A service company that inspects dams, locks and harbour walls builds its own field equipment. It needs a small uncrewed boat that carries a tethered underwater camera drone to the site, holds its place, pays the drone out, relays the live picture ashore and hauls the drone back to the surface, where the crew lifts it out by hand.

The drone is bought. It weighs 3 kg, has its own batteries and sweeps a 268 mm radius round its tether plug. The tether is 100 m long, 4 mm thick and neutrally buoyant, with an aramid core. It carries data only, and the plugs on both its ends must stay on.

Two people bring the boat in a van, put it together on the bank and launch it by hand. Ashore it stands on its own feet. The deck equipment must come off with hand tools, so that other instruments can take its place. The boat works in fresh and harbour water, with silt, rain and spray, and is charged without opening any sealed case.

The builder is the company's own sheet-metal and machine shop. It makes simple jigs, but no moulds or dies for this number.

| Need | Target or limit |
|---|---|
| Boats a year | 20 |
| Length, beam, height on its feet | 1.35 × 1.2 × 0.95 m |
| Width of any part in the van | 0.75 m |
| Mass with drone | 35 kg |
| Payload on deck | 150 N, with half the buoyancy in reserve |
| Station keeping | 0.4 m/s current, all tether out |
| Work on one charge | 1 hour |
| Hauling in 100 m | 8 minutes |
| Power lost | drone stays held |
| Bend radius of the running tether | at least 20 mm |
| Snatch on the tether, downward | 160 N |
| Grounding, fore and aft on one foot | 200 N |
| Emergency stop | on board and by radio, cuts all the boat's drives |

**Design reasoning**

**What the tether and the drone ask for**

Out of the water the drone pulls with 3 × 9.81 = 29 N. The tether matters more for the thrust. With all 100 m across a 0.4 m/s current it drags with 0.5 × 1000 × 1.2 × 0.4 m² × 0.16 = 38 N. Hulls and pods, at about 0.08 m², add 6 N, so the boat must hold some 45 N continuously. The structure has to take the 160 N snatch where the tether leaves and 200 N at one foot.

**Two hulls, with the drone between them**

A single hull could be 0.75 m wide, the van's limit, and about 1.08 m long, since the tether must leave 0.27 m behind it. With 41.5 kg afloat its metacentric radius would be 1.08 × 0.75³ / 12 / 0.0415 = 0.9 m. That is stable enough, but the drone would surface unprotected behind the transom, and the hull would be one bulky piece.

Two slim pontoons with centres 832 mm apart give 2 × 0.24 × 0.416² / 0.0415 = 2 m, and the drone comes up between their sterns. I choose the catamaran, with pontoons that unplug for the van.

**Pontoons from folded sheet**

Without moulds the hull has to be sheet. Each pontoon is a sixteen-sided tube of 1.5 mm aluminium 5052, 242 mm across flats and 1,000 mm long, with a folded cone at each end. Four quarter shells, each with three folds, never close round the press brake's tool. They are TIG-welded along ridges over two ring baffles.

The body holds 466 cm² × 1 m = 46.6 litres and each cone 2.3, so a pontoon holds 51 litres. Boat and payload, 26.5 + 15 kg, use 40% of the 102 litres.

**A frame that parts at four sockets**

Two rails of 40 × 40 × 2 mm tube in 6063-T6, 264 mm between centres, carry every module. Two cross members join them, and four beams of 40 × 40 × 1.5 mm run outward. A 35 mm stub on the pontoon slides into each beam with 2 mm of play, led in by a tapered nose. One M6 bolt with a wing nut draws it up against the beam's roof. If one beam took the whole loaded boat, 407 N at 264 mm, its root would see 107 N m / 2,860 mm³ = 38 MPa.

M6 bolts would crush hollow rails, so each passes through a welded sleeve. Legs of 20 × 20 × 2 mm tube in 6061 hold the thrusters under the frame, and the pod plates at their lower ends are the feet. At 200 N the leg's weakest section, the lower bolt hole, sees 200 × 335 / 573 = 117 MPa, about half the alloy's yield.

**Thrust without seals or rudder**

A sealed motor has a shaft seal that silt wears. I take flooded outrunners with potted windings, whose shafts turn in water-wetted plastic bushes. Each drives a 68 mm propeller in a 70 mm duct. At the peak of 0.28 N m and 4,200 rpm the shaft power is 123 W, and I estimate 30 N, or 21.4 N at the continuous 0.2 N m.

Two of them give 43 N, just short of the 45 N. Four are needed, one under each corner, and they also steer by the difference between port and starboard. The bow pair faces forward and the stern pair aft, so one pair always runs in reverse. If that pair gives only half, 64 N remain.

Ducts and rings are turned and milled from 6061. Propellers and motor carriers are printed in PA12, which suits 80 a year without a mould. The aluminium of pods and legs is anodised to part it from the stainless screws.

**Hauling and holding 100 m**

The barrel has a radius of 62 mm and the coil is 128 mm wide. Eight layers of 32 turns at a mean radius of 78 mm hold 125 m. On the outermost turns of the full coil the drone's weight needs 29.4 N × 0.094 m = 2.8 N m before friction. A 1.26 N m stepper coupled directly would pull only 13 N there. Through a belt of 15 to 80 teeth it gives 4 N m continuously and 6 N m at peak.

A spring-applied 2 N m brake on the motor holds 10.7 N m at the reel without current. It then pulls the belt with 2 / 0.00716 = 280 N, so the motor's shaft gets an extra bearing beyond the pulley.

Flanges, ribs and uprights are laser-cut 5052. Hubs, shaft and bearing housings are turned. A level wind driven from the reel would need a reversing screw cut specially. A second stepper with a bought 8 mm lead screw lays the turns instead, and its 174 mm of travel more than cover the coil.

**Where the tether leaves**

The drone's 268 mm sweep must clear ducts and pontoons. A 30 mm square boom carries the outlet 280 mm behind the stern ducts. The nearest duct is then 294 mm away, and the pontoons' sides lie 295 mm off the centreline. At the 160 N snatch the boom's root sees 160 × 348 / 1,961 = 28 MPa, under half the 65 MPa that 6063-T6 keeps beside a weld.

A sheave turns the tether down into a flared mouth, so the drone can pull in any direction. Fairlead and mouth open sideways, and the tether goes in with both its plugs on.

**One dry box, many coded plugs**

Battery and electronics sit in a welded box between the front ends of the rails. Its lid closes on a foam gasket with ten screws. A tray hangs from the deck, with controls above and battery and fuses below. A 14.8 V, 20 Ah pack feeds the drives through a relay, whose coil current runs through the stop button and a transistor switched by radio. Charging goes through a capped socket in the hood.

Each kind of circuit has its own M12 coding or number of pins, so of these plugs only the four for the thrusters can be swapped, among themselves. Thruster leads run up behind the legs and come off with their pods. A slip ring passes the tether's data to a modem, and a 5 GHz radio sends the picture ashore, over a range still to be tested.

**Building and servicing**

The frame is welded on the same jig as the pontoon stubs. Box, winch and level wind are built on the bench and bolted to the rails, then the pods go on, the pontoons plug in and the tether is laid in last. The box comes off by four rail bolts, and the winch with its level wind by ten. The battery comes out by the lid, two plugs and two straps.

**Check against the brief**

- **Size:** met, at 1,200 × 1,074 × 854 mm. In the van the frame is 656 mm wide.
- **Mass:** estimated at 26.5 kg for the boat and 29.5 kg with the drone, and to be weighed.
- **Payload:** met. 60% of the buoyancy stays in reserve. The winch deck's front strip sees 150 × 224 / 4 / 211 = 40 MPa, a quarter of the sheet's yield. With the winch aboard there is little free deck.
- **Station keeping:** to be tested, since the thrust is an estimate.
- **One hour:** missed by this sum in the strongest current, and still to be tested. At their peak the four thrusters give 30 + 30 + 15 + 15 = 90 N for 4 × 12 = 48 A. A propeller's power goes with its thrust to the power of 1.5, so 45 N take 48 × 0.5^1.5 = 17 A. With 1.4 A for the electronics a pack run flat lasts 65 minutes, but with the usual fifth kept in it only 16 / 18.4 h = 52 minutes, before the winch's share. The pack must grow to more than 18.4 / 0.8 = 23 Ah, and its cradle with it.
- **Hauling:** met. Even at the bare barrel's 0.27 m/s, 100 m take 6.2 minutes.
- **Holding without power:** met, 10.7 N m against 2.8.
- **Bend radius:** met in the tether's main line, where the sheave's root, 22 mm, is the tightest. At the ends of the coil the tether enters the sheave about 13° askew (62 mm aside over 270 mm), so its bend and wear at the groove's flank are to be tested.
- **Snatch and grounding:** met in boom and legs, at the stresses above. The boom's weld and the brackets that hold the legs are to be tested. On a full coil the brake slips at 10.7 / 0.094 = 114 N. Whether the reel may pay out in a snatch is to be asked of the company; if not, it needs a 3 N m brake and a belt drive to match.
- **Emergency stop:** met by the circuit, and to be proved on each boat.
- **Changing modules with hand tools:** met.
- **Harbour water, rain and spray:** not shown yet. The box needs a leak test under spray, and the joints of stainless steel and aluminium a soak in salt water.
- **Volume:** 20 a year needs jigs only.

Some weak spots stay open. The baffles are open rings, so a holed pontoon floods from end to end; before release they must be closed, with a drain for each chamber. Silt will wear the thruster bushes, so their life must be measured to set when they are changed. A battery change means ten lid screws. The drone stays in the water at the stern until someone lifts it out.

design.py (build123d, millimetres) builds the pieces and their assembly, and ends with product, the parts list, where each made piece names the folder of its shop programs. Its other words: bodies: what moves as one, the first standing still; joins: how the copies of a body hold; joints: a tree, each at 0 in the pose drawn; stops: copies that meet at the end of a range; couples: gears, screws, belts and cables; cables: drawn only; order: each copy with the way it comes from, and how far; show: about six seconds of the product at work; yearly: how many are made in a year; spec: the ratings, loads, sizes and flows of such a product; drives: what moves each axis; tools: tool points with their payload; balances: it walks, flies, swims or balances; unit: two parts of one bought reducer or screw. Part 1 of 5:

FILE: design.py
"""Modular surface water drone: a catamaran with four thrusters, and a winch for its tethered camera drone.

X points to port, Y aft from the rails' front ends, Z up. The boat stands at the height of its
display stand, and the camera drone lies on the ground before it.
"""

import functools
import math

from build123d import *


UP = (Align.CENTER, Align.CENTER, Align.MIN)
DOWN = (Align.CENTER, Align.CENTER, Align.MAX)
SIDES = (1, -1)  # port, starboard
PITCH = {3: 0.5, 4: 0.7, 5: 0.8, 6: 1}
CLEAR = {3: 3.4, 4: 4.5, 5: 5.5, 6: 6.6}
CLINCH = {3: (4.2, 6.3, 1.5), 4: (5.4, 7.9, 2), 5: (6.4, 8.7, 2)}  # self-clinching nuts: hole, body, height
PILOT = 2.4  # for 3 mm screws that cut their thread in nylon
BUSH_GRIP = 0.05  # plastic bushes are this much larger than their reamed seats
PLUG_GRIP = 0.06  # and soft plugs that are pushed in by hand, this much larger than their sockets
EDGE = 0.5  # chamfer on machined pieces
SHEET = 3  # decks, gussets, pod plates, reel and brackets; also their bend radius

# Frame
FEET = 470
TUBE, TUBE_WALL = 40, 2
RAIL_X, RAIL_L = 132, 750
RAIL_TOP = FEET + 420
FRAME_Z = RAIL_TOP - TUBE / 2
RAIL_BOTTOM = RAIL_TOP - TUBE
DECK_TOP = RAIL_TOP + SHEET
DECK_W = 2 * RAIL_X + TUBE
BEAM_Y = (268, 602)
BEAM_START, BEAM_END = RAIL_X + TUBE / 2, 328
BEAM_WALL = 1.5  # 2 mm of play for the stubs; stubs and beams are welded on one jig
LOCK_X, LOCK_HOLE, LOCK_HEAD_HOLE = 266, 8, 13  # the lock bolt's head passes the beam's floor and draws the stub up against its roof
CROSS_L = 2 * RAIL_X - TUBE
DECK_BOLT_Y = (15, 228)
WINCH_BOLT_Y = (292, 380)  # on the port side these also clamp the motor bracket's ears
SLEEVE_D, SLEEVE_WALL, SLEEVE_HOLE = 10, 1.5, 10.2  # crush sleeves, welded through the tubes
WELD_CHAMFER = 1.5  # round each sleeve; the weld is dressed flush
VENT_D = 4  # weld vent and drain
RAIL_PLUG_HEAD, RAIL_PLUG_L = 3, 9  # in the starboard rail's front end
GUSSET_TOP, GUSSET_FOOT, GUSSET_H = 124, 80, 50
LEG, LEG_WALL, LEG_L = 20, 2, 250
LEG_BOLTS = (13, 36)  # below the frame
FORK, LEG_CHAMFER = LEG + 0.4, 1.2  # between the gussets, which the bolts draw shut; the leg's lead-in

# Pontoons
FACETS = 16
FACET = 360 / FACETS
HULL_A, HULL_T, HULL_L = 121, 1.5, 1000  # half the width across flats, sheet, body length
HULL_X, HULL_FRONT = 416, -90
CONE_L, NOSE_A = 94, 51
CONE_SLOPE = math.atan2(HULL_A - HULL_T - NOSE_A, CONE_L)
STUB, STUB_START, STUB_END = 35, 232, 398
STUB_LIFT = (TUBE - STUB) / 2 - BEAM_WALL
STUB_Z = FRAME_Z + STUB_LIFT
HULL_Z = STUB_Z + STUB / 2 - TUBE_WALL - HULL_A
COPE_R = 6
BAFFLE_HOLE = 150  # lightens it to a ring frame
NOSE_L, NOSE_TAPER, NOSE_SHANK = 12, 4, 10  # the tapered plug in each stub
STUB_SLEEVE_D, STUB_SLEEVE_WALL, STUB_SLEEVE_HOLE = 14, 3.5, 14.2
BOSS_D, BOSS_SPIGOT, BOSS_H, BOSS_L = 30, 22, 5, 14  # drain boss
DRAIN_D, DRAIN_PITCH = 12, 1.5

# Thruster pods; heights from the feet, and Y from the leg's middle away from the thruster
POD_W = 44  # between the plates
POD_TOP, POD_BACK = 234, 12
POD_BOLTS = (222, 165)
SPACER_Z = sum(POD_BOLTS) / 2
LEAD_D, LEAD_Y, LEAD_SLEEVE = 6.3, 21, 6.5  # the 3 x 1.5 mm2 motor lead, which runs up behind the leg, and its holes
P_CLIP_REACH, P_CLIP_R, P_CLIP_T = 12.5, LEAD_D / 2 + 2.2, 1.6
AXIS_Z, RING_FRONT = 62, -66
FOOT_BAR, FOOT_BAR_D = (2, 9), 10
RING_D, RING_T, LUG_R, LUG_SCREW_R, LUG_THREAD = 88, 20, 54, 47, 12
DUCT_D, DUCT_BORE, DUCT_SPIGOT, DUCT_FRONT = 86, 70, 78, 22
DUCT_LIP, DUCT_TAPER, DUCT_FLARE, DUCT_PLAY = 4, 6, 1.5, 0.06
ARM_BACK, ARM_FRONT, ARM_W, RECESS_R, RECESS_W = 9, 19, 7, 38.5, 8
ARM_Z = (ARM_BACK + ARM_FRONT) / 2
ARM_SCREWS = (0, 180, 270)  # the upper arm carries the lead
ARM_SINK, LEAD_ARM_W, HUB_ROUND = 6, 10, 6
SPLICE_BORE, SPLICE_WALL = 15, 1.6  # the ring pocket in the hub, where the lead is joined to the windings and potted
JACKET_END, CORE_D, SPLICE_D, SPLICE_L = 20, 2.4, 3.2, 10  # the lead's jacket ends in the arm; one core, and its sleeved joint
LEAD_SLOT = LEAD_ARM_W + 0.4  # open toward the lip, so that the duct slides on past the lead
STATOR_D, STATOR_BORE, STATOR_L, TEETH, WINDING_R = 28, 12, 12, 9, 11  # flooded outrunner
TUBE_END, BUSH_SEAT, SPINDLE_D = -8, 7, 5
TUBE_SEAT, TUBE_PLAY = 10, 0.1  # the bearing tube's seat in the base, and the room for its glue there and in the stator
BUSH_CLOSURE = 0.03  # ISO 3547 bushes close this much more in the tube's H7 bore than in nylon, and are that much wider until pressed in
BELL_D, BELL_FRONT, BELL_FLOOR, BELL_BACK, BELL_SCREW_R = 34, 7, -9.2, -14, 8
FLUX_RING_T, FLUX_RING_SEAT, POLE_GAP = 1.6, 2, 2  # the bell's steel wall behind the magnets, its seat on the stainless base, and the gap between magnets
PROP_D, PROP_HUB, PROP_PITCH, PROP_TAIL, PROP_SEAT, BLADES = 68, 38, 62, -28, -20, 3

# Electronics box: a hood on the deck, a trunk under it and a lid below
BOX_T = 2
DECK_L = 246
HOOD_W, HOOD_L, HOOD_H, HOOD_Y = 230, 160, 56, 116
HOOD_BACK = HOOD_Y + HOOD_L / 2
PANEL_Z = DECK_TOP + 29
HATCH_W, HATCH_L, HATCH_CORNER = 184, 148, 22  # opening in the deck
TRUNK_W, TRUNK_L, TRUNK_H, TRUNK_Y = 194, 218, 85, DECK_L / 2
TRUNK_FRONT, TRUNK_BACK = TRUNK_Y - TRUNK_L / 2, TRUNK_Y + TRUNK_L / 2
TRUNK_BOTTOM = RAIL_TOP - TRUNK_H
LID_W, GASKET_T, GASKET_GAP = 220, 3, 2
GASKET_SPACER = 7  # rings in the gasket stop its squeeze at a third
STUD_FLANGE = 0.8  # weld studs, ISO 13918 PT: they need no holes in the deck or the trunk's front
LID_TOP = TRUNK_BOTTOM - SHEET - GASKET_GAP
LID_BOLTS = [(x, y) for x in (-104, 104) for y in (-116, -39, 39, 116)] + [(0, -116), (0, 116)]
SOCKET_HOLE, SOCKET_FLAT, SOCKET_TAIL, SOCKET_FACE = 16.2, 7.2, 15, 8  # M12 connectors to IEC 61076-2, fitted from inside with their nuts outside
PLUG_L, THRUSTER_PLUG_L = 52, 66  # from the wall
SEAL_BORE, SEAL_CORD, SEAL_GROOVE = 16, 1.5, 1.15  # the O-ring under each socket
THRUSTER_SOCKET_X, THRUSTER_SOCKET_Z = (54, -54, 27, -27), TRUNK_BOTTOM + 23  # the sensors' socket is in their middle
RELIEF_AT = (78, TRUNK_BOTTOM + 57)  # breather and relief valve, sheltered by the deck
PANEL_X = {"charge": -92, "tether": -65, "satellite": -39, "brake": 40, "winch": 66, "wind": 92}
STOP_Y, MAIN_Y, SWITCH_Z, SWITCH_TAIL = 132, 80, DECK_TOP + 25, 28  # stop button and main switch in the hood's starboard wall
ANTENNA_X, ANTENNA_L, ANTENNA_LEAN, JACK_HOLE = 14, 380, (14, -8.5), 6.5
JACK_GROOVE = 0.8  # for its O-ring
MOUNT_AT, MOUNT_PIVOT = (-27, 100), (14, 40)  # action camera mount

# Inside the box; X and Y as on the boat. The tray hangs from the deck, with the controls on top and the battery and its fuses underneath; the lid carries only a foam pad
POSTS, POST_FLATS, POST_H = [(x, y) for x in (-82, 82) for y in (27, 202)], 10, 25  # they also lead the tray's heat to the deck
TRAY_W, TRAY_FRONT, TRAY_BACK = 178, 20, 209
BAY_W, BAY_Y = 144, 200  # the tray is cut back to pass the leads at the trunk's back wall
POST_TOP = RAIL_TOP - STUD_FLANGE
TRAY_TOP = POST_TOP - POST_H
TRAY_UNDER = TRAY_TOP - BOX_T
TRAY_SLOT = (140, 14, 122)  # length, width and place of the cable slot
BATTERY, BATTERY_Y, PAD = (174, 72, 55), 73, (40, 56, 4)
BATTERY_BACK = BATTERY_Y + BATTERY[1] / 2
CRADLE_FLOOR, CRADLE_WALL, CRADLE_H, CRADLE_PLAY = 4.5, 3, 14, 0.6
CRADLE_SCREWS, CRADLE_SINK = [(x, y) for x in (-74, 74) for y in (-20, 20)], 3  # their heads lie well under the face that the battery bears on
STRAP_X, STRAP_W, STRAP_T, STRAP_GROOVE = 32, 20, 1.5, 2
XT90, XT30 = (22, 11, 10, 26), (16, 6, 6, 16)  # the battery's plugs: width, thickness, depth of engagement, length
PACK_PLUG_X, PACK_PLUG_Z, PACK_SOCKET_BASE, AUXILIARY_AT = 68, LID_TOP + 19, 6, (-72, 124)  # just inside the trunk's mouth
FUSE, FUSE_PITCH = (26, 16, 18), 7  # the twin holder on the pack's small lead and charge lead
FUSE_AT = (-68, BATTERY_BACK + FUSE[1] / 2, LID_TOP + 30)
RELAY, RELAY_AT, RELAY_STUD = (40, 36, 32), (-62, 157), (-62, 183)
RELAY_POLES, RELAY_POLE, BOOT_GRIP, BOOT_T = 20, (12, 16), 0.4, 2  # its M6 studs with their lugs and nuts, and the boots over them
ESC, ESC_Z = (34, 17, 7), THRUSTER_SOCKET_Z + 35  # each over its socket on the back wall, which cools it
PROBE, PROBE_TIP = (10, 24, 3), LID_TOP + 1.5
STEP_UP, STEP_UP_AT = (34, 50, 18), (68, 164)
BOARD_T = 1.6
POWER_BOARD, POWER_AT, POWER_LIFT = (80, 70), (0, 164), 10
POWER_HOLES = [(x, y) for x in (-35.5, 35.5) for y in (-30.5, 30.5)]
POWER_IN, POWER_OUT_X, POWER_OUT_Y = (0, -24), (26, -26, 13, -13, 0), 21
CONTROL_BOARD, CONTROL_AT, CONTROL_LIFT = (82, 72), (46, 72), 6
CONTROL_HOLES = [(x, y) for x in (-36.5, 36.5) for y in (-31.5, 31.5)]
CONTROL_PLUGS = {"relay": (-25, 30), "stop": (-13, 30), "battery": (-1, 30), "brake": (20, 30), "radio": (-31, 19), "leak": (-19, 19),
                 "winch": (1, 19), "wind": (24, 19), "autopilot": (-30, 8), "main": (20, -30), "sensors": (27, -2)}
MODULE_Y, MODULE_L, MODULE_EARS = 164, 46, 58
MODULES = {"modem": (-73, 26, 14), "radio": (-26, 48, 16), "winch": (28, 50, 22), "wind": (73, 26, 16)}  # X, width, height
MODULE_SCREWS = [(x, MODULE_Y + s * MODULE_EARS / 2) for x, _, _ in MODULES.values() for s in SIDES]
AUTOPILOT, AUTOPILOT_AT = (44, 70, 16), (-42, 68)

# Camera housing
CAMERA_W, CAMERA_H, CAMERA_DEEP, CAMERA_WALL = 122, 68, 31, 4
CAMERA_Z = RAIL_TOP - 36
CAMERA_EARS = [(x, y) for x in (-69, 69) for y in (-20, 20)]
WINDOW_T, WINDOW_SCREWS, WINDOW_BOSS = 8, [(x, y) for x in (-54, 54) for y in (-27, 27)], 6
CAMERA_POSTS, CAMERA_SEAT = [(x, y) for x in (-40, 40) for y in (-16, 16)], 11
CAMERA_LEAD, CAMERA_LEAD_D = (0, 18), 10

# Reel
REEL_Y, REEL_Z = 495, FEET + 674
FLANGE_D, REEL_HALF, RIBS = 360, 87, 9
SPOKE_W, RIM_R, ROOT_R = 14, 160, 52
CORE_R, COIL_R, COIL_HALF, TETHER_D = 62, 96, 64, 4
COIL_GROOVE = 0.25  # between the turns
TABS, TAB_L, TAB_PLAY = (85, 142), 20, 0.4
BARREL_T, BARREL_HALF, STAVES, STAVE_PLAY = 3, COIL_HALF + 0.7, 3, 0.1  # the barrel under the coil, of three staves
STAVE_START = -360 / RIBS  # the seams lie on ribs, and one stave covers the tether's clamp and plug
STAVE_SCREW_R, STAVE_SCREW_AT, STAVE_LUG, STAVE_LUGS = 53, 48, 11, (5, 15)  # the lugs' width, and their lengths under the screw's head and round its thread
ENTRY_AT, ENTRY_TURN, ENTRY_W, ENTRY_R = 24, 18, 8, 10  # the tether climbs out through a notch in the barrel's edge, over a round nose
BAR_R, RIB_BAR = CORE_R - BARREL_T, 20  # the rib's edge and depth under the barrel
CLAMP, CLAMP_R, CLAMP_AT = (20, 40, 5), 48, 20  # the saddle on one rib that holds the tether's end
CLAMP_GROOVE, CLAMP_SQUEEZE, CLAMP_SCREWS = -3.5, 0.8, [(4, -10), (4, 10)]
KNOT_AT = (51, -14)  # the aramid core is knotted through this hole in the rib
HUB_D, HUB_T, HUB_SPIGOT, HUB_NOSE, HUB_BOLT_R = 96, 8, 40, 25, 38
HUB_BOLTS = (60, 180, 300)
HUB_SEAT = REEL_HALF + SHEET
SHAFT_BODY, SHAFT_D, SHAFT_TIP, SHAFT_BORE = 25, 20, 15, 12
HUB_BORE = SHAFT_D + 0.04
SHOULDER, SHAFT_END, TIP_START, TIP_END, BORE_END = 76, 122, 133, 160, -30
REEL_FLOAT = 1  # the starboard hub stands off its shoulder, and shims take up the welded reel's tolerance
TETHER_HOLE, TETHER_PITCH, TETHER_HOLE_AT = 10, 0.75, -60  # for the M8 socket to IEC 61076-2-104 that the tether plugs into
TETHER_SEAT, TETHER_FLAT, TETHER_FACE, ELBOW = 10.5, 16, 3, (24, 12.5)
BEARING_D, BEARING_W, BEARING_AT = 42, 12, 106  # 6004
CLIP_GROOVE, CLIP_SLOT = 19, 1.3  # DIN 471
KEY_L, KEYS = 20, ((6, 88, SHAFT_D / 2 - 3.5), (5, 146, SHAFT_TIP / 2 - 3))  # DIN 6885: width, place, floor
HUB_KEYWAY = SHAFT_D / 2 + 2.8
HOUSING_D, HOUSING_L, HOUSING_LIP, HOUSING_SCREW_R = 68, 16, 36, 28
UPRIGHT_X, UPRIGHT_T, UPRIGHT_BEND = BEARING_AT + BEARING_W, 5, 6.5
CIRCLIP_AT = (UPRIGHT_X, UPRIGHT_X + REEL_FLOAT)
UPRIGHT_W, UPRIGHT_FOOT, UPRIGHT_BOLT = 130, 42, (45, 29)
UPRIGHT_H = REEL_Z - DECK_TOP
SLIP_SCREW_R, SLIP_L, SLIP_NOSE = 19, 28, 12
SLIP_PIN, SLIP_HOLE, SLIP_GAP = (4, 6, 4), 5, 2  # its case floats on three shoulder screws (shoulder, its length, thread), 0.5 across and 2 along

# Winch drive: NEMA 23 stepper, GT3 belt of 3 mm pitch
BELT_PITCH, BELT_TEETH, BELT_W, SMALL_TEETH, LARGE_TEETH = 3, 225, 15, 15, 80
BELT_CENTRES, BELT_X = 264.4, 150
MOTOR_X, MOTOR_H = 130, 40
MOTOR_Z = DECK_TOP + MOTOR_H
MOTOR_Y = REEL_Y - math.sqrt(BELT_CENTRES**2 - (UPRIGHT_H - MOTOR_H) ** 2)
MOTOR_S, MOTOR_L, MOTOR_HOLES, MOTOR_PILOT, MOTOR_SHAFT, MOTOR_SHAFT_L = 56.4, 56, 47.14, 38.1, 8, 35
BRAKE_D, BRAKE_L, ENCODER_L = 56, 32, 11
BRACKET_BOLTS = [(x, y) for x in (-52, -26) for y in (-38, 38)]
BRACKET_T, BRACKET_W, BRACKET_FOOT, BRACKET_EAR, BELT_TAKE_UP = 5, 62, (64, 108), 11, 5
CHEEK_GAP, CHEEK_BEARING, CHEEK_SEAT = 25, (16, 5), 15.99  # a 688 bearing carries the end of the motor's shaft
CHEEK_T, CHEEK_LIP = 6, 14  # the bearing lies shut in between the pulley and a lip of this bore
JOURNAL_D, JOURNAL_L = MOTOR_SHAFT - 0.02, 7  # the end of the motor's shaft is 8 f7, and the 688 bearing slides onto it by hand
WINCH_FRONT, WINCH_TAB = 254, 186
PUCK_AT = (-196, BEAM_Y[0])  # satellite receiver and compass, on a beam away from reel, brake and motors
CLIP_X, CLIP_Y, CLIP_H = 144, (410, 590), 4
LEAD_CLIP_H, LEAD_CLIP_Y, RAIL_CLIP_Y, BOOM_CLIP_AT = 5.5, 589, 720, (80, 190)

# Level wind: NEMA 17 stepper with a Tr8 x 8 screw
WIND_Y, WIND_H, WIND_HALF, WIND_W = 700, 28, 112, 84
WIND_Z = DECK_TOP + WIND_H
WIND_BOLT, WIND_BRACKET_W, WIND_BRACKET_H = 32, 44, 52
WIND_S, WIND_L, WIND_HOLES, WIND_PILOT, WIND_LEAD, WIND_THREAD = 42.3, 34, 31, 22, 8, 4.5
ROD_Y, ROD_D, ROD_SOCKET, ROD_THREAD = -32, 10, 4, 16
ROD_L = 2 * WIND_HALF + ROD_SOCKET
ROD_SEAT, SCREW_SEAT, ROD_FLANGE, SCREW_FLANGE = 12, 10, 18, 15  # for the bushes
BUSH_SINK, KEEPER = 2.6, 1.8  # a screw's head laps each bush's flange, from this far outside it
SENSOR_Y, SENSOR_HOLE = 31, 8.4
FAIRLEAD_Y, FAIRLEAD_Z, FAIRLEAD_TILT = ROD_Y / 2, 28, 22  # its axis lies along the tether, from the coil's underside to the sheave
SUPPORT_T, SUPPORT_FOOT, SUPPORT_SINK = 12, 6, 3
CARRIAGE_X, CARRIAGE_W, CARRIAGE_H, SLEEVE_HALF = -62, 24, 26, 25
WIND_TRAVEL = WIND_HALF - SLEEVE_HALF
FAIRLEAD_W, FAIRLEAD_T, FAIRLEAD_L, FAIRLEAD_BORE, FAIRLEAD_BEND = 25, 8, 22, 7, 32  # each of its two halves
FAIRLEAD_SCREWS, FAIRLEAD_INSERT = [(s * 9, 0) for s in SIDES], (4, 6)
EYE_LUG, EYE_FORK, EYE_PLAY = 16, 3, 0.15  # the fork on the carriage that keeps the halves in line
RAIL_BOLT_Y = (*DECK_BOLT_Y, *WINCH_BOLT_Y, REEL_Y, WIND_Y - WIND_BOLT, WIND_Y + WIND_BOLT)

# Stern boom: it leads the tether off 280 behind the thrusters, where the drone can swing freely between the pontoons
HAWSE_Y, HAWSE_Z = 970, FEET + 352  # the throat
THROAT_D, THROAT_TOP, TRUMPET_R = 7, 2, 24
GATE_BOLTS, GATE_GRIP, GATE_SPIGOT = [(s * 22, -17) for s in SIDES], (8, 6), (8, 2)  # the trumpet's aft half is a gate, which comes off to take the tether
GATE_FLOAT = 0.4  # each way, in the slot for its starboard spigot
SHEAVE_D, SHEAVE_ROOT, SHEAVE_W, SHEAVE_GROOVE = 54, 22, 14, 6
SHEAVE_PLAY, SHEAVE_BOSS, SIDE_GAP, RIM_GAP = 0.3, 12, 1.5, 2  # it is guided by two small bosses; elsewhere grit falls through
SHEAVE_R = SHEAVE_ROOT + TETHER_D / 2
SHEAVE_AT = (-SHEAVE_R, 24)  # from the throat
AXLE_D, AXLE_BORE, AXLE_THREAD = 6, 6.1, 9.5  # nuts seat on the shoulders of axle and guard, and cannot draw the cheeks shut
MAGNET_R, MAGNET_BORE, MAGNET_L = 14, 5.9, 3
HALL_D, HALL_L, DOCK_AT, DOCK_TURN = 6, 20, (8.5, -9), -45  # the dock sensor's face, from the throat
BOOM, BOOM_SLOPE, BOOM_SEAT, BOOM_PLUG, BOOM_BOLTS = 30, 5, -58, 42, (11, 31)
BOOM_ROOT = BEAM_Y[1] + TUBE / 2
BOOM_L = (HAWSE_Y + BOOM_SEAT - BOOM_ROOT) / math.cos(math.radians(BOOM_SLOPE))
JUNCTION, JUNCTION_X, JUNCTION_PORTS, SENSOR_PLUG_L = (56, 22, 16), 52, (-18, 0, 18), 30

# Camera drone; Y aft from its lamps, Z from its axis
DRONE_AT, DRONE_HEADING, DRONE_TRIM, DRONE_HEEL = (118, -609, 63.7), 47, -3, 8
DRONE_ROWS = [(0, 12, 372, 44, 42), (30, 19, 336, 34, 30), (58, 29, 310, 26, 16), (82, 14, 326, 28, 23), (106, 0, 360, 31, 31), (136, 44, 270, 4, 4)]  # X, nose, tail, height, depth
DRONE_LEANS = [(10, 0, 0, 0, 0), (9, 3, -12, -3, -5), (9, 0, 0, 0, 0), (8, -6, 11, 1, 3), (13, 0, 0, 0, 0), (1, 24, -50, -16, -16)]  # the skin's tangent at each row
DRONE_WALL, DRONE_TAPER = 2.5, 230
SIDE_X, SIDE_D, MAIN_D, TUBES_FRONT, TUBES_BACK = 106, 47, 70, 38, 250
TUNNEL_X, TUNNEL_Y, TUNNEL_D, BRIDGE_Z = 58, 112, 40, 14
DRONE_SCREWS = [(s * x, y) for s in SIDES for x, y in ((TUNNEL_X, 64), (TUNNEL_X, 180), (40, 300), (13, 345), (89, 312), (123, 300))]
DRONE_VENTS, VENT_SLOTS, VENT_PITCH = [(s * x, y) for s in SIDES for x, y in ((20, 84), (20, 314), (116, 276))], 6, 3.6
STERN_MOTOR_D, GUARD_Y, LEAD_WAY_X, LIFT_MOTOR_L = 24, 384, 44, 12
FITTING_Y, FITTING_TOP = 178, 68
DOCK_MAGNET = (5, 12, 3)  # two half rings on the plug, for the sensor in the hawse
BALLAST_Y, BALLAST_SEAT, BALLAST_SCREWS = 140, -40.5, (-30, 30)
SKEG_D, SKEG_Y, SKEG_L, SKEG_Z = 12, 335, 45, -19


def along(at, way, x=None):
    """A place whose Z points that way."""
    return Plane(origin=at, x_dir=x, z_dir=way).location


def polar(radius, degrees):
    return radius * math.cos(math.radians(degrees)), radius * math.sin(math.radians(degrees))


def corners(pitch):
    return [(x * pitch / 2, y * pitch / 2) for x in SIDES for y in SIDES]


def blind_thread(d, depth):
    """The room of a blind tapped hole under Z = 0, with its drilled run-out."""
    core, run_out = (d - PITCH[d]) / 2, depth + 3 * PITCH[d]
    return round_piece((0, 0), (d / 2, 0), (d / 2, -depth), (core, -depth), (core, -run_out), (0, -run_out - 0.6 * core))


def square_tube(size, wall):
    with BuildSketch() as section:
        Rectangle(size, size)
        Rectangle(size - 2 * wall, size - 2 * wall, mode=Mode.SUBTRACT)
    return section.sketch


def channel(width, height, sheet, radius):
    """The section of a folded U, standing on its base."""
    with BuildSketch() as section:
        for inset, mode in ((0, Mode.ADD), (sheet, Mode.SUBTRACT)):
            with Locations((0, height)):
                RectangleRounded(width - 2 * inset, 2 * (height - inset), radius + sheet - inset, mode=mode)
        split(bisect_by=Plane.XZ.offset(-height), keep=Keep.TOP)
    return section.sketch


def round_piece(*profile):
    """A turned shape from its (radius, height) corners."""
    with BuildPart() as piece:
        with BuildSketch(Plane.XZ):
            Polygon(*profile, align=None)
        revolve(axis=Axis.Z)
    return piece.part


# ---------------------------------------------------------------- pontoons


def facets(apothem, radius=0):
    with BuildSketch() as section:
        RegularPolygon(apothem, FACETS, major_radius=False, rotation=FACET / 2)
        if radius:
            fillet(section.vertices(), radius)
    return section.sketch


def ridge(apothem, k):
    return polar(apothem / math.cos(math.pi / FACETS), k * FACET)


def pyramid(low, high, radius=0):
    """A faceted frustum between two (apothem, height) pairs. Its ridges are rounded on the +Y side only, without the two seams on the X axis."""
    rims = [[(*ridge(apothem, k), z) for k in range(FACETS)] for apothem, z in (low, high)]
    flats = [(rims[0][k - 1], rims[0][k], rims[1][k], rims[1][k - 1]) for k in range(FACETS)]
    with BuildPart() as frustum:
        add(Solid(Shell([Face(Wire.make_polygon(outline)) for outline in (rims[0][::-1], rims[1], *flats)])))
        if radius:
            fillet(frustum.edges().group_by(Axis.Z)[1].filter_by(lambda edge: edge.center().Y > 1), radius)
    return frustum.part


def make_hull_shell():
    """A quarter of the pontoon's skin; its seams lie on ridges."""
    with BuildPart() as shell:
        with BuildSketch(Plane.XZ):
            with BuildLine():
                FilletPolyline(*[ridge(HULL_A - HULL_T, k + 0.5) for k in range(FACETS // 4 + 1)], radius=HULL_T)
                offset(amount=HULL_T, side=Side.RIGHT)
            make_face()
        extrude(amount=HULL_L, dir=(0, 1, 0))
    return shell.part


def make_hull_cone():
    inner, lean, past = HULL_A - HULL_T, math.tan(CONE_SLOPE), 3
    outer = inner + HULL_T / math.cos(CONE_SLOPE)
    with BuildPart() as cone:
        add(pyramid(*[(outer - lean * z, z) for z in (-past, CONE_L + past)], 2 * HULL_T))
        add(pyramid(*[(inner - lean * z, z) for z in (-2 * past, CONE_L + 2 * past)], HULL_T), mode=Mode.SUBTRACT)
        add(pyramid(*[(inner + z / lean, z) for z in (-past, CONE_L + 2 * past)]), mode=Mode.INTERSECT)  # both rims are square to the sheet
        add(pyramid(*[(NOSE_A + z / lean, CONE_L + z) for z in (-past, 2 * past)]), mode=Mode.SUBTRACT)
        split(bisect_by=Plane.ZX)
    return cone.part


def make_bow_cap():
    with BuildPart() as cap:
        extrude(facets(NOSE_A), HULL_T)
    return cap.part


def make_stern_cap():
    with BuildPart() as cap:
        extrude(facets(NOSE_A), HULL_T)
        Hole(BOSS_SPIGOT / 2 + 0.1)
    return cap.part


def make_baffle():
    apothem = HULL_A - HULL_T - 0.2
    with BuildPart() as baffle:
        with BuildSketch():
            add(facets(apothem, 3))
            with PolarLocations(apothem, 2, start_angle=90):
                Circle(8, mode=Mode.SUBTRACT)  # vent and limber hole
            Circle(BAFFLE_HOLE / 2, mode=Mode.SUBTRACT)
        extrude(amount=HULL_T)
    return baffle.part


def make_hull_stub():
    with BuildPart() as stub:
        extrude(Plane.YZ * square_tube(STUB, TUBE_WALL), STUB_END - STUB_START)
        with BuildSketch(Plane.XZ):  # the cope lies on three facets
            with Locations((HULL_X - STUB_START, HULL_Z - STUB_Z)):
                add(facets(HULL_A + 0.1, COPE_R))
        extrude(amount=STUB, both=True, mode=Mode.SUBTRACT)
        with Locations((LOCK_X - STUB_START, 0, 0)):
            add(sleeve_seat(STUB_SLEEVE_HOLE, STUB), mode=Mode.SUBTRACT)
    return stub.part


def make_stub_nose():
    shank, tip = STUB - 2 * TUBE_WALL - 0.2, STUB - 2 * NOSE_TAPER
    with BuildPart() as nose:
        for size, z in ((STUB, 0), (tip, NOSE_L)):
            with BuildSketch(Plane.XY.offset(z)):
                RectangleRounded(size, size, 1)
        loft()
        Box(shank, shank, NOSE_SHANK, align=DOWN)
        chamfer(nose.edges().group_by(Axis.Z)[0], 1)
        Hole(tip / 2 - 2.5)
    return nose.part


def make_drain_boss():
    with BuildPart() as boss:
        Cylinder(BOSS_D / 2, BOSS_H, align=UP)
        Cylinder(BOSS_SPIGOT / 2, BOSS_L - BOSS_H, align=DOWN)
        chamfer(boss.edges().group_by(Axis.Z)[0] + boss.edges().group_by(Axis.Z)[-1], EDGE)
        Hole(DRAIN_D / 2)
    return boss.part


# ---------------------------------------------------------------- frame


def make_rail():
    with BuildPart() as rail:
        extrude(Plane.ZX * square_tube(TUBE, TUBE_WALL), RAIL_L)
        with Locations(*[(0, y, 0) for y in RAIL_BOLT_Y]):
            add(sleeve_seat(SLEEVE_HOLE, TUBE), mode=Mode.SUBTRACT)
    return rail.part


def make_rail_plug():
    shank = TUBE - 2 * TUBE_WALL + PLUG_GRIP
    with BuildPart() as plug:
        add(case(TUBE, TUBE, RAIL_PLUG_HEAD, 1.5))
        Box(shank, shank, RAIL_PLUG_L, align=DOWN)
        chamfer(plug.edges().group_by(Axis.Z)[0], 1)
        Box(shank - 4, shank - 4, RAIL_PLUG_L, align=DOWN, mode=Mode.SUBTRACT)
    return plug.part


def sleeve_seat(d, across):
    """A hole through a square tube, with a weld chamfer in both faces."""
    r, face = d / 2, across / 2
    return round_piece((0, -face), (r + WELD_CHAMFER, -face), (r, WELD_CHAMFER - face), (r, face - WELD_CHAMFER), (r + WELD_CHAMFER, face), (0, face))


def crush_sleeve(d, wall, length):
    with BuildPart() as sleeve:
        Cylinder(d / 2, length)
        Hole(d / 2 - wall)
    return sleeve.part


def make_rail_sleeve():
    return crush_sleeve(SLEEVE_D, SLEEVE_WALL, TUBE)


def make_stub_sleeve():
    return crush_sleeve(STUB_SLEEVE_D, STUB_SLEEVE_WALL, STUB)


def make_cross_member():
    with BuildPart() as member:
        extrude(Plane.YZ * square_tube(TUBE, TUBE_WALL), CROSS_L / 2, both=True)
        with Locations((0, 0, -TUBE / 2)):
            Cylinder(VENT_D / 2, TUBE / 2, mode=Mode.SUBTRACT)
    return member.part


def make_beam():
    with BuildPart() as beam:
        extrude(Plane.YZ * square_tube(TUBE, BEAM_WALL), BEAM_END - BEAM_START)
        with Locations((LOCK_X - BEAM_START, 0, 0)):
            Hole(LOCK_HOLE / 2)
            Cylinder(LOCK_HEAD_HOLE / 2, TUBE / 2, align=DOWN, mode=Mode.SUBTRACT)
    return beam.part


def make_gusset():
    with BuildPart() as gusset:
        with BuildSketch() as plate:
            Polygon((-GUSSET_TOP / 2, 0), (-GUSSET_FOOT / 2, -GUSSET_H), (GUSSET_FOOT / 2, -GUSSET_H), (GUSSET_TOP / 2, 0), align=None)
            fillet(plate.vertices().group_by(Axis.Y)[0], 15)
            with BuildSketch(mode=Mode.SUBTRACT) as windows:
                Polygon((16, -7), (16, -39), (36, -39), (50, -7), align=None)
                fillet(windows.vertices(), 4)
                mirror(about=Plane.YZ)
            with Locations(*[(0, -down) for down in LEG_BOLTS]):
                Circle(CLEAR[6] / 2, mode=Mode.SUBTRACT)
        extrude(amount=SHEET)
    return gusset.part


def make_leg():
    with BuildPart() as leg:
        extrude(square_tube(LEG, LEG_WALL), -LEG_L)
        chamfer(leg.faces().sort_by(Axis.Z)[-1].outer_wire().edges().filter_by(Axis.X), LEG_CHAMFER)
        with Locations(*[along((0, 0, -down), (0, 1, 0)) for down in LEG_BOLTS]):
            Cylinder(CLEAR[6] / 2, LEG, mode=Mode.SUBTRACT)
        with Locations(*[along((0, 0, FEET + z - RAIL_BOTTOM), (1, 0, 0)) for z in POD_BOLTS]):
            Cylinder(CLEAR[5] / 2, LEG, mode=Mode.SUBTRACT)
    return leg.part


# ---------------------------------------------------------------- thruster pods

POD_SCREWS = [(RING_FRONT + RING_T / 2, AXIS_Z + s * LUG_SCREW_R) for s in SIDES] + [FOOT_BAR]


def make_pod_plate():
    jaw, nose = RING_D / 2 - 3, RING_FRONT + 1
    with BuildPart() as plate:
        with BuildSketch() as outline:
            Polygon((nose, 0), (POD_BACK, 0), (POD_BACK, POD_TOP), (-POD_BACK, POD_TOP), (-POD_BACK, POD_TOP - 30), (nose, AXIS_Z + LUG_R + 2), align=None)
            fillet(outline.vertices(), 4)
            with Locations((nose, AXIS_Z)):
                RectangleRounded(108, 2 * jaw, 18, mode=Mode.SUBTRACT)  # the jaw round the duct
            with BuildSketch(mode=Mode.SUBTRACT) as window:
                Polygon((-46, 118), (-10, 118), (-10, 178), align=None)
                fillet(window.vertices(), 4)
            with Locations(*POD_SCREWS, *[(0, z) for z in POD_BOLTS]):
                Circle(CLEAR[5] / 2, mode=Mode.SUBTRACT)
        extrude(amount=SHEET)
    return plate.part


def make_pod_spacer():
    """X points aft. The ears of a pair close to an eye for the motor's lead"""
    with BuildPart() as spacer:
        with BuildSketch():
            RectangleRounded(2 * POD_BACK, 2 * (POD_TOP - SPACER_Z), 4)
            with Locations(*[(0, z - SPACER_Z) for z in POD_BOLTS]):
                Circle(CLEAR[5] / 2, mode=Mode.SUBTRACT)
        extrude(amount=(POD_W - LEG) / 2)
        with BuildSketch(Plane.XZ):
            Polygon((LEG / 2 + 0.3, 0.1 - LEG / 2), (LEAD_Y + 6, 0.1 - LEG / 2), (LEAD_Y + 6, -5), (POD_BACK, 8), (LEG / 2 + 0.3, 8), align=None)
            with Locations((LEAD_Y, -LEG / 2)):
                Circle(LEAD_SLEEVE / 2, mode=Mode.SUBTRACT)
        extrude(amount=6, both=True)
    return spacer.part


def make_foot_bar():
    with BuildPart() as bar:
        Cylinder(FOOT_BAR_D / 2, POD_W)
        chamfer(bar.edges().filter_by(GeomType.CIRCLE), EDGE)
        with Locations(*[along((0, 0, s * POD_W / 2), (0, 0, s)) for s in SIDES]):
            add(blind_thread(5, LUG_THREAD), mode=Mode.SUBTRACT)
    return bar.part


def ring_outline():
    with BuildSketch() as outline:
        Circle(RING_D / 2)
        RectangleRounded(POD_W, 2 * LUG_R, 1)
        fillet(outline.vertices().filter_by(lambda v: abs(math.hypot(v.X, v.Y) - RING_D / 2) < 0.01 and abs(v.Y) > 1), 4.5)
    return outline.sketch


def make_duct_ring():
    with BuildPart() as ring:
        extrude(ring_outline(), -RING_T)
        Hole(DUCT_SPIGOT / 2)
        chamfer(ring.faces().sort_by(Axis.Z)[-1].inner_wires()[0].edges(), EDGE)
        with Locations(*[along((s * POD_W / 2, k * LUG_SCREW_R, -RING_T / 2), (s, 0, 0)) for s in SIDES for k in SIDES]):
            add(blind_thread(5, LUG_THREAD), mode=Mode.SUBTRACT)
        with Locations(along((0, -LUG_R, -RING_T / 2), (0, -1, 0))):
            Hole(2.5, LUG_R / 2)  # set screw for the duct
    return ring.part


def duct_section():
    outer, bore, spigot = DUCT_D / 2, DUCT_BORE / 2, (DUCT_SPIGOT - DUCT_PLAY) / 2
    with BuildSketch() as section:
        with BuildLine():
            Polyline((bore, DUCT_FRONT - DUCT_LIP), (bore, DUCT_TAPER - RING_T), (bore + DUCT_FLARE, -RING_T), (spigot - EDGE, -RING_T), (spigot, EDGE - RING_T),
                     (spigot, 0), (outer, 0), (outer, DUCT_FRONT - DUCT_LIP))
            ThreePointArc((outer, DUCT_FRONT - DUCT_LIP), (outer - DUCT_LIP, DUCT_FRONT), (bore, DUCT_FRONT - DUCT_LIP))
        make_face()
    return section.sketch


def make_duct():
    with BuildPart() as duct:
        revolve(Plane.XZ * duct_section(), Axis.Z)
        with BuildSketch(Plane.XY.offset(ARM_BACK)):  # recesses for three arms, and the slot for the upper one
            with PolarLocations(RECESS_R - 10, 4):
                SlotOverall(20, RECESS_W)
            Rectangle(LEAD_SLOT, DUCT_D, align=(Align.CENTER, Align.MIN))
        extrude(amount=DUCT_FRONT, mode=Mode.SUBTRACT)
        with Locations(*[along((*polar(DUCT_D / 2, a), ARM_Z), (*polar(1, a), 0)) for a in ARM_SCREWS]):
            CounterSinkHole(CLEAR[3] / 2, ARM_SINK / 2, 10, 90)
    return duct.part


def make_lead_potting():
    """Epoxy fills the hub's ring pocket flush, round the three joints and the lead's cores"""
    with BuildPart() as potting:
        with BuildSketch(Plane.XZ) as section:
            with Locations((SPLICE_BORE / 2, ARM_BACK)):
                Rectangle((BELL_D - SPLICE_BORE) / 2 - SPLICE_WALL, ARM_FRONT - ARM_BACK - SPLICE_WALL, align=(Align.MIN, Align.MIN))
            fillet(section.vertices().group_by(Axis.X)[-1].sort_by(Axis.Y)[-1], HUB_ROUND - SPLICE_WALL)
        revolve(axis=Axis.Z)
    return potting.part


def make_bearing_tube():
    """It holds the stator true to the bushes, and so keeps the air gap even"""
    seat, spigot, shoulder = (STATOR_BORE - TUBE_PLAY) / 2, (TUBE_SEAT - TUBE_PLAY) / 2, STATOR_L / 2
    with BuildPart() as tube:
        with BuildSketch(Plane.XZ):
            Polygon((0, ARM_FRONT), (0, TUBE_END), (seat, TUBE_END), (seat, shoulder), (spigot, shoulder), (spigot, ARM_FRONT), align=None)
        revolve(axis=Axis.Z)
        Hole(BUSH_SEAT / 2)
        rims = tube.edges().group_by(Axis.Z)
        chamfer(rims[0] + rims[-1], EDGE)
    return tube.part


def make_thruster_base():
    tip, hub, shoulder = RECESS_R - 0.2, BELL_D / 2, SPLICE_BORE / 2
    with BuildPart() as base:
        with BuildSketch(Plane.XZ) as section:  # domed hub, and the shoulder for bearing tube and stator
            Polygon((0, ARM_FRONT), (0, STATOR_L / 2), (shoulder, STATOR_L / 2), (shoulder, ARM_BACK), (hub, ARM_BACK), (hub, ARM_FRONT), align=None)
            fillet(section.vertices().group_by(Axis.X)[-1].sort_by(Axis.Y)[-1], HUB_ROUND)
        revolve(axis=Axis.Z)
        for turn in ARM_SCREWS:
            with BuildSketch(Plane((0, 0, ARM_Z), (0, 0, 1), (*polar(1, turn), 0))):
                Ellipse((ARM_FRONT - ARM_BACK) / 2 - 0.2, ARM_W / 2 + 0.2)
            extrude(amount=tip - 6)
        with BuildSketch(Plane.XY.offset(ARM_BACK)):
            with Locations(*[Rot(0, 0, turn) * Pos(tip - 5, 0) for turn in ARM_SCREWS]):
                SlotOverall(10, RECESS_W - 0.4)
        extrude(amount=ARM_FRONT - ARM_BACK)
        with BuildSketch(Plane((0, 0, ARM_Z), (1, 0, 0), (0, 1, 0))):  # the lead is potted in the upper arm
            RectangleRounded(LEAD_ARM_W, ARM_FRONT - ARM_BACK - 0.4, 2)
        extrude(amount=DUCT_D / 2)
        Hole(TUBE_SEAT / 2)
        with Locations(*[along((*polar(tip, a), ARM_Z), (*polar(1, a), 0)) for a in ARM_SCREWS]):
            Hole(PILOT / 2, 13)
        with Locations(along((0, DUCT_D / 2, ARM_Z), (0, 1, 0))):
            Hole(LEAD_SLEEVE / 2, DUCT_D / 2 - WINDING_R)
        add(make_lead_potting(), mode=Mode.SUBTRACT)  # the splice pocket, open toward the windings
    return base.part


def propeller(hand):
    sections = ((17, 20, 3), (24, 25, 2.4), (30, 25, 2), (35, 16, 1.8))  # radius, chord, thickness
    with BuildPart() as blade:
        for radius, chord, thick in sections:
            with BuildSketch(Plane((radius, 0, -3), (0, 1, 0), (1, 0, 0))):
                SlotOverall(chord, thick, rotation=hand * math.degrees(math.atan2(PROP_PITCH, 2 * math.pi * radius)))
        loft()
        Cylinder(PROP_D / 2, 40, mode=Mode.INTERSECT)
    with BuildPart() as prop:
        with BuildSketch(Plane.XZ):  # the hub ends in the tail cone
            with BuildLine():
                Polyline((0, PROP_TAIL), (0, BELL_FRONT - 1), (PROP_HUB / 2, BELL_FRONT - 1), (PROP_HUB / 2, BELL_BACK))
                RadiusArc((PROP_HUB / 2, BELL_BACK), (3, PROP_TAIL), 17)
                Line((3, PROP_TAIL), (0, PROP_TAIL))
            make_face()
        revolve(axis=Axis.Z)
        with PolarLocations(0, BLADES):
            add(blade.part)
        with Locations((0, 0, BELL_BACK)):
            Cylinder(BELL_D / 2 + 0.2, 30, align=UP, mode=Mode.SUBTRACT)
        with Locations(*[along((s * BELL_SCREW_R, 0, PROP_TAIL), (0, 0, -1)) for s in SIDES]):
            CounterBoreHole(CLEAR[3] / 2, 3.25, PROP_SEAT - PROP_TAIL, 20)
    return prop.part


def make_port_propeller():
    return propeller(1)


def make_starboard_propeller():
    return propeller(-1)


def wound_stator():
    with BuildPart() as core:
        with BuildSketch():
            Circle(STATOR_D / 2)
            Circle(STATOR_D / 2 - 1.3, mode=Mode.SUBTRACT)
            with PolarLocations(STATOR_D / 2, TEETH, start_angle=180 / TEETH):
                Rectangle(4, 1.5, mode=Mode.SUBTRACT)
            with PolarLocations(10, TEETH):
                Rectangle(6, 2.6)
            Circle(8)
            Circle(STATOR_BORE / 2, mode=Mode.SUBTRACT)
        extrude(amount=STATOR_L / 2, both=True)
    with BuildPart() as coils:
        with BuildSketch(Plane.YZ.offset(8.1)):
            RectangleRounded(5.4, STATOR_L + 4, 2)
            Rectangle(2.6, STATOR_L, mode=Mode.SUBTRACT)
        coil = extrude(amount=4.1, mode=Mode.PRIVATE)
        with PolarLocations(0, TEETH):
            add(coil)
    return core.part, coils.part


def magnet_rotor():
    inside, seat, spindle_end = BELL_D / 2 - FLUX_RING_T, BELL_FLOOR - FLUX_RING_SEAT, ARM_FRONT + 7
    with BuildPart() as bell:
        add(round_piece((0, BELL_BACK), (BELL_D / 2 - 0.5, BELL_BACK), (BELL_D / 2, BELL_BACK + 0.5), (BELL_D / 2, seat), (inside, seat), (inside, BELL_FLOOR),
                        (SPINDLE_D / 2, BELL_FLOOR), (SPINDLE_D / 2, spindle_end - 0.4), (SPINDLE_D / 2 - 0.4, spindle_end), (0, spindle_end)))
        with Locations(*[(s * BELL_SCREW_R, 0, BELL_FLOOR) for s in SIDES]):
            Hole(1.5, BELL_FLOOR - BELL_BACK)
    with BuildPart() as magnets:
        with BuildSketch():
            Circle(inside)
            Circle(STATOR_D / 2 + 0.4, mode=Mode.SUBTRACT)
            with PolarLocations(inside, 12):
                Rectangle(6, POLE_GAP, mode=Mode.SUBTRACT)
        extrude(amount=STATOR_L / 2, both=True)
    return bell.part, ring(2 * inside, BELL_D, BELL_FRONT - seat, seat), magnets.part

def make_collar():  # DIN 705 A
    with BuildPart() as collar:
        Cylinder(5.5, 6, align=UP)
        chamfer(collar.edges().group_by(Axis.Z)[-1], 0.5)
        Hole(SPINDLE_D / 2 + 0.01)
        with Locations(along((5.5, 0, 3), (1, 0, 0))):
            Hole(1.5, 5.5)
    return collar.part


# ---------------------------------------------------------------- electronics box


def make_deck():
    with BuildPart() as deck:
        with BuildSketch():
            with Locations((0, DECK_L / 2)):
                RectangleRounded(DECK_W, DECK_L, 2)
            with BuildSketch(mode=Mode.SUBTRACT) as hatch:
                with Locations((0, HOOD_Y)):
                    Rectangle(HATCH_W, HATCH_L)
                chamfer(hatch.vertices(), HATCH_CORNER)
                fillet(hatch.vertices(), 6)
            with Locations(*[(s * RAIL_X, y) for s in SIDES for y in DECK_BOLT_Y]):
                Circle(CLEAR[6] / 2, mode=Mode.SUBTRACT)
        extrude(amount=SHEET)
    return deck.part


def socket_hole():  # its flat keeps the socket from turning
    with BuildSketch() as hole:
        Circle(SOCKET_HOLE / 2)
        split(bisect_by=Plane.YZ.offset(SOCKET_FLAT + 0.1), keep=Keep.BOTTOM)
    return hole.sketch


def make_hood():
    """Drawn upside down, as folded: the welds that fill its four corner seams and their reliefs are left out"""
    bend, seam = 2 * BOX_T, BOX_T + 0.2
    level = DECK_TOP + HOOD_H - PANEL_Z
    with BuildPart() as hood:
        for plane, width, length in ((Plane.XZ, HOOD_W, HOOD_L), (Plane.YZ, HOOD_L, HOOD_W)):
            extrude(plane * channel(width, HOOD_H, BOX_T, BOX_T), length / 2 - bend, both=True)
            with BuildSketch(plane):  # the walls widen to meet at the corners
                with Locations(*[(s * (width - BOX_T) / 2, HOOD_H) for s in SIDES]):
                    Rectangle(BOX_T, HOOD_H - bend - 1, align=(Align.CENTER, Align.MAX))
            extrude(amount=length / 2 - seam, both=True)
        with BuildSketch(Plane.XZ.offset(HOOD_L / 2)):
            with Locations(*[(x, level) for x in PANEL_X.values()]):
                add(socket_hole())
            with Locations(*[(s * ANTENNA_X, level) for s in SIDES]):
                Circle(JACK_HOLE / 2)
        extrude(amount=-BOX_T, mode=Mode.SUBTRACT)
        with Locations(*[along((-HOOD_W / 2, HOOD_Y - y, DECK_TOP + HOOD_H - SWITCH_Z), (-1, 0, 0)) for y in (STOP_Y, MAIN_Y)]):
            Hole(SOCKET_HOLE / 2, BOX_T)
    return hood.part


def trunk_half():
    with BuildPart() as half:
        extrude(Plane.XZ * channel(TRUNK_W, TRUNK_L / 2, BOX_T, BOX_T), -TRUNK_H)
    return half.part


def make_trunk_front():
    level = CAMERA_Z - TRUNK_BOTTOM
    with BuildPart() as front:
        add(trunk_half())
        with Locations((-CAMERA_LEAD[0], level + CAMERA_LEAD[1], BOX_T)):
            Hole(CAMERA_LEAD_D / 2, BOX_T)
    return front.part


def make_trunk_back():
    with BuildPart() as back:
        add(trunk_half())
        with BuildSketch():
            with Locations(*[(x, THRUSTER_SOCKET_Z - TRUNK_BOTTOM) for x in (*THRUSTER_SOCKET_X, 0)], (RELIEF_AT[0], RELIEF_AT[1] - TRUNK_BOTTOM)):
                add(socket_hole())
        extrude(amount=BOX_T, mode=Mode.SUBTRACT)
    return back.part


def lid_outline(opened, hole=CLEAR[4]):
    with BuildSketch() as outline:
        RectangleRounded(LID_W, DECK_L, 4)
        if opened:
            RectangleRounded(TRUNK_W - 4 * BOX_T, TRUNK_L - 4 * BOX_T, 3, mode=Mode.SUBTRACT)
        with Locations(*LID_BOLTS):
            Circle(hole / 2, mode=Mode.SUBTRACT)
    return outline.sketch


def make_trunk_flange():
    with BuildPart() as flange:
        extrude(lid_outline(True, CLINCH[4][0]), SHEET)
    return flange.part


def make_lid_gasket():
    with BuildPart() as gasket:
        extrude(lid_outline(True, GASKET_SPACER), GASKET_T)
    return gasket.part


POWER_STUDS = [(POWER_AT[0] + x, POWER_AT[1] + y) for x, y in POWER_HOLES]
CONTROL_STUDS = [(CONTROL_AT[0] + x, CONTROL_AT[1] + y) for x, y in CONTROL_HOLES]
CRADLE_NUTS = [(x, BATTERY_Y + y) for x, y in CRADLE_SCREWS]


def make_lid():
    with BuildPart() as lid:
        extrude(lid_outline(False), SHEET)
    return lid.part


def make_tray():
    half, bay = TRAY_W / 2, BAY_W / 2
    with BuildPart() as tray:
        with BuildSketch() as plate:
            Polygon((-half, TRAY_FRONT), (half, TRAY_FRONT), (half, TRAY_BACK), (bay, TRAY_BACK), (bay, BAY_Y), (-bay, BAY_Y), (-bay, TRAY_BACK), (-half, TRAY_BACK), align=None)
            fillet(plate.vertices(), 4)
            with Locations((0, TRAY_SLOT[2])):
                SlotOverall(*TRAY_SLOT[:2], mode=Mode.SUBTRACT)
            with Locations(*POSTS):
                Circle(CLEAR[6] / 2, mode=Mode.SUBTRACT)
            with Locations(*CONTROL_STUDS, *MODULE_SCREWS, *CRADLE_NUTS):
                Circle(CLINCH[3][0] / 2, mode=Mode.SUBTRACT)
        extrude(amount=BOX_T)
    return tray.part


def make_slot_edging():
    length, width, _ = TRAY_SLOT
    with BuildPart() as edging:
        for z, high, lap in ((-1, 1, 3), (0, BOX_T, 0.1), (BOX_T, 1, 3)):
            with BuildSketch(Plane.XY.offset(z)):
                SlotOverall(length + lap, width + lap)
                SlotOverall(length - 2, width - 2, mode=Mode.SUBTRACT)
            extrude(amount=high)
    return edging.part


def make_battery_cradle():
    """It hangs under the tray, so Z points down. The straps run through its grooves, and its finger holds the leak probe just over the lid"""
    length, width, finger = BATTERY[0] + 2 * CRADLE_PLAY, BATTERY[1] + 2 * CRADLE_PLAY, PROBE[0] + 6
    with BuildPart() as cradle:
        with BuildSketch():
            RectangleRounded(length + 2 * CRADLE_WALL, width + 2 * CRADLE_WALL, 3 + CRADLE_WALL)
        extrude(amount=CRADLE_H)
        with BuildSketch(Plane.XY.offset(CRADLE_FLOOR)):
            RectangleRounded(length, width, 3)
        extrude(amount=CRADLE_H, mode=Mode.SUBTRACT)
        chamfer(cradle.faces().sort_by(Axis.Z)[-1].inner_wires()[0].edges(), 1)
        with Locations((0, (width + CRADLE_WALL) / 2, 0)):
            Box(finger, CRADLE_WALL, TRAY_UNDER - PROBE_TIP, align=UP)
        chamfer(cradle.edges().group_by(Axis.Z)[-1].sort_by(Axis.Y)[0], 1.5)
        with Locations(*[(s * STRAP_X, 0, 0) for s in SIDES]):
            Box(STRAP_W + 2, BATTERY[1], STRAP_GROOVE, align=UP, mode=Mode.SUBTRACT)
            with GridLocations(0, BATTERY[1] + 2 * CRADLE_WALL, 1, 2):
                Box(STRAP_W + 2, 2 * CRADLE_WALL, CRADLE_H, align=UP, mode=Mode.SUBTRACT)
        with Locations(*[(x, y, CRADLE_FLOOR) for x, y in CRADLE_SCREWS]):
            CounterBoreHole(CLEAR[3] / 2, 3.25, CRADLE_SINK, CRADLE_FLOOR)
    return cradle.part


def make_battery_strap():  # it runs round the battery and the cradle's floor
    high = BATTERY[2] + CRADLE_FLOOR - STRAP_GROOVE
    with BuildPart() as strap:
        with BuildSketch(Plane.YZ):
            with Locations((0, STRAP_GROOVE + high / 2)):
                RectangleRounded(BATTERY[1] + 2 * STRAP_T, high + 2 * STRAP_T, STRAP_T)
                Rectangle(BATTERY[1], high, mode=Mode.SUBTRACT)
        extrude(amount=STRAP_W / 2, both=True)
    return strap.part


def make_battery_pad():
    with BuildPart() as pad:
        with BuildSketch():
            RectangleRounded(*PAD[:2], 4)
        extrude(amount=PAD[2])
    return pad.part


def keyed_outline(width, thick):  # the chamfered side keeps an XT plug from going in reversed
    with BuildSketch() as outline:
        Rectangle(width, thick)
        chamfer(outline.vertices().group_by(Axis.X)[-1], thick / 4)
    return outline.sketch


def pack_connector(width, thick, engaged, length, reach=0):
    """A socket on the battery, whose base reaches so far along Y, and its plug; they meet at Z = 0"""
    nose, mouth = [keyed_outline(width - 2 + grip, thick - 2 + grip) for grip in (PLUG_GRIP, 0)]
    with BuildPart() as socket:
        with Locations((0, -thick / 2, 0)):
            Box(width, thick / 2 + max(reach, thick / 2), PACK_SOCKET_BASE, align=(Align.CENTER, Align.MIN, Align.MAX))
        extrude(nose, engaged)
    with BuildPart() as plug:
        extrude(keyed_outline(width, thick), length)
        extrude(mouth, engaged, mode=Mode.SUBTRACT)
    return socket.part, plug.part


def board(size, holes):
    with BuildPart() as bare:
        with BuildSketch():
            Rectangle(*size)
            with Locations(*holes):
                Circle(1.6, mode=Mode.SUBTRACT)
        extrude(amount=BOARD_T)
    return bare.part


def make_power_board():
    return board(POWER_BOARD, POWER_HOLES)


def make_control_board():
    return board(CONTROL_BOARD, CONTROL_HOLES)


def case(length, width, height, radius=2):
    with BuildPart() as box:
        Box(length, width, height, align=UP)
        fillet(box.edges().filter_by(Axis.Z), radius)
        chamfer(box.edges().group_by(Axis.Z)[-1], 0.8)
    return box.part


def module(name):
    _, width, height = MODULES[name]
    with BuildPart() as unit:
        add(case(width, MODULE_L, height))
        Box(10, MODULE_EARS + 8, 2, align=UP)
        with Locations(*[(0, s * MODULE_EARS / 2, 0) for s in SIDES]):
            Hole(CLEAR[3] / 2)
        with Locations((0, -MODULE_L / 2 + 6, height), (0, 0, height)):
            Box(width - 6, 6, 4, mode=Mode.SUBTRACT)  # rows of keyed sockets
    return unit.part


def make_relay():
    with BuildPart() as relay:
        add(case(*RELAY, 3))
        with Locations((0, RELAY_STUD[1] - RELAY_AT[1], 0)):
            Box(14, 18, 3, align=UP)
            Hole(2.85)
        with GridLocations(0, RELAY_POLES, 1, 2):
            Cylinder(RELAY_POLE[0] / 2, RELAY[2] + RELAY_POLE[1], align=UP)
    return relay.part


def make_terminal_boot():  # its lead leaves toward -X
    d, high = RELAY_POLE
    with BuildPart() as boot:
        Cylinder(d / 2 + BOOT_T, high + BOOT_T, align=UP)
        fillet(boot.edges().group_by(Axis.Z)[-1], BOOT_T)
        Cylinder((d - BOOT_GRIP) / 2, high, align=UP, mode=Mode.SUBTRACT)
        with Locations(along((0, 0, TRAY_UNDER - RELAY[2] - PACK_PLUG_Z), (-1, 0, 0))):
            Cylinder(2.4, d, align=UP, mode=Mode.SUBTRACT)
    return boot.part


def camera_rim():
    with BuildSketch() as rim:
        RectangleRounded(CAMERA_W, CAMERA_H, 6)
        with BuildSketch(mode=Mode.SUBTRACT) as room:
            Rectangle(CAMERA_W - 12, CAMERA_H - 12)
            with Locations(*WINDOW_SCREWS):
                Circle(7, mode=Mode.SUBTRACT)
            fillet(room.vertices(), 2)
    return rim.sketch


def make_camera_housing():
    with BuildPart() as housing:
        with BuildSketch():
            RectangleRounded(CAMERA_W + 30, CAMERA_H - 4, 6)
            with Locations(*CAMERA_EARS):
                Circle(CLEAR[4] / 2, mode=Mode.SUBTRACT)
            with GridLocations(2 * CAMERA_EARS[-1][0], 0, 2, 1):
                SlotOverall(14, 5, rotation=90, mode=Mode.SUBTRACT)
        extrude(amount=CAMERA_WALL)
        with Locations(*CAMERA_EARS):
            Hole(3.1, STUD_FLANGE + 0.4)  # clears the stud's flange
        extrude(camera_rim(), CAMERA_DEEP)
        with Locations(*CAMERA_POSTS):
            Cylinder(3.5, CAMERA_SEAT, align=UP)
        with Locations(*[(x, y, CAMERA_SEAT) for x, y in CAMERA_POSTS]):
            Hole(PILOT / 2, CAMERA_SEAT - 2)
        with Locations(*[(x, y, CAMERA_DEEP + GASKET_GAP) for x, y in WINDOW_SCREWS]):  # the window is screwed down onto these bosses
            Cylinder(WINDOW_BOSS / 2, GASKET_GAP, align=DOWN)
            Hole(PILOT / 2, 13)
        with BuildSketch():  # groove for a 14 x 2 O-ring round the lead
            with Locations(CAMERA_LEAD):
                Circle(9.6)
                Circle(6.8, mode=Mode.SUBTRACT)
        extrude(amount=1.5, mode=Mode.SUBTRACT)
        with Locations((*CAMERA_LEAD, 0)):  # the spigot lines the hole in the trunk
            Cylinder(CAMERA_LEAD_D / 2 - 0.25, BOX_T + 1, align=DOWN)
            Hole(3)
    return housing.part


def make_window_gasket():
    with BuildPart() as gasket:
        extrude(camera_rim(), GASKET_T)
        with Locations(*WINDOW_SCREWS):
            Hole(WINDOW_BOSS / 2 + 0.2)
    return gasket.part


def make_window():
    with BuildPart() as window:
        with BuildSketch():
            RectangleRounded(CAMERA_W, CAMERA_H, 6)
            with Locations(*WINDOW_SCREWS):
                Circle(CLEAR[3] / 2, mode=Mode.SUBTRACT)
        extrude(amount=WINDOW_T)
    return window.part


def bow_camera():
    with BuildPart() as card:
        Box(90, 44, BOARD_T, align=UP)
        with Locations(*CAMERA_POSTS):
            Hole(1.6)
    with BuildPart() as barrel:
        with Locations((22, -2, BOARD_T)):
            add(round_piece((0, 0), (10, 0), (10, 8), (13, 9), (13, 19), (9, 19), (9, 17), (0, 17)))
    with BuildPart() as lenses:
        with Locations((22, -2, BOARD_T + 17)):
            Cylinder(9, 1.5, align=UP)
        with Locations((-23, 0, BOARD_T)):
            add(round_piece((0, 0), (7.5, 0), (7.5, 9), (5, 9), (4, 7), (0, 7)))
    return card.part, barrel.part, lenses.part


SEAL_FLANGE = (8, SEAL_GROOVE), (10, SEAL_GROOVE), (10, 0), (11, 0)


def rear_mounted(tail, front):
    """An M16 body with a flat, whose flange and O-ring lie behind the wall; Z = 0 is the wall's outer face."""
    flange = [(r, -BOX_T - z) for r, z in SEAL_FLANGE[::-1]]
    with BuildPart() as body:
        add(round_piece(*tail, (11, -BOX_T - 4), *flange, (8, SOCKET_FACE - 0.4), (7.6, SOCKET_FACE), *front))
        with Locations((SOCKET_FLAT, 0, -BOX_T)):
            Box(2, SOCKET_HOLE, 2 * SOCKET_FACE, align=(Align.MIN, Align.CENTER, Align.MIN), mode=Mode.SUBTRACT)
    return body.part


def make_socket():
    with BuildPart() as socket:
        add(rear_mounted([(0, -SOCKET_TAIL), (4, -SOCKET_TAIL), (4, -11), (8, -11), (8, -BOX_T - 4)], [(6, SOCKET_FACE), (6, -1), (4.2, -1), (4.2, 7.5), (0, 7.5)]))
        with Locations((0, 4.2, 4)):
            Box(0.9, 0.8, 10, mode=Mode.SUBTRACT)  # coding keyway
    return socket.part


def make_relief_valve():
    return rear_mounted([(0, 5), (6, 5), (6, -BOX_T - 4)], [(6.5, SOCKET_FACE), (6.5, SOCKET_FACE - 1), (6, SOCKET_FACE - 1), (6, SOCKET_FACE), (0, SOCKET_FACE)])


PLUG_RING = (0, SOCKET_FACE), (4.3, SOCKET_FACE), (4.3, 0), (6, 0), (6, SOCKET_FACE), (9, SOCKET_FACE)
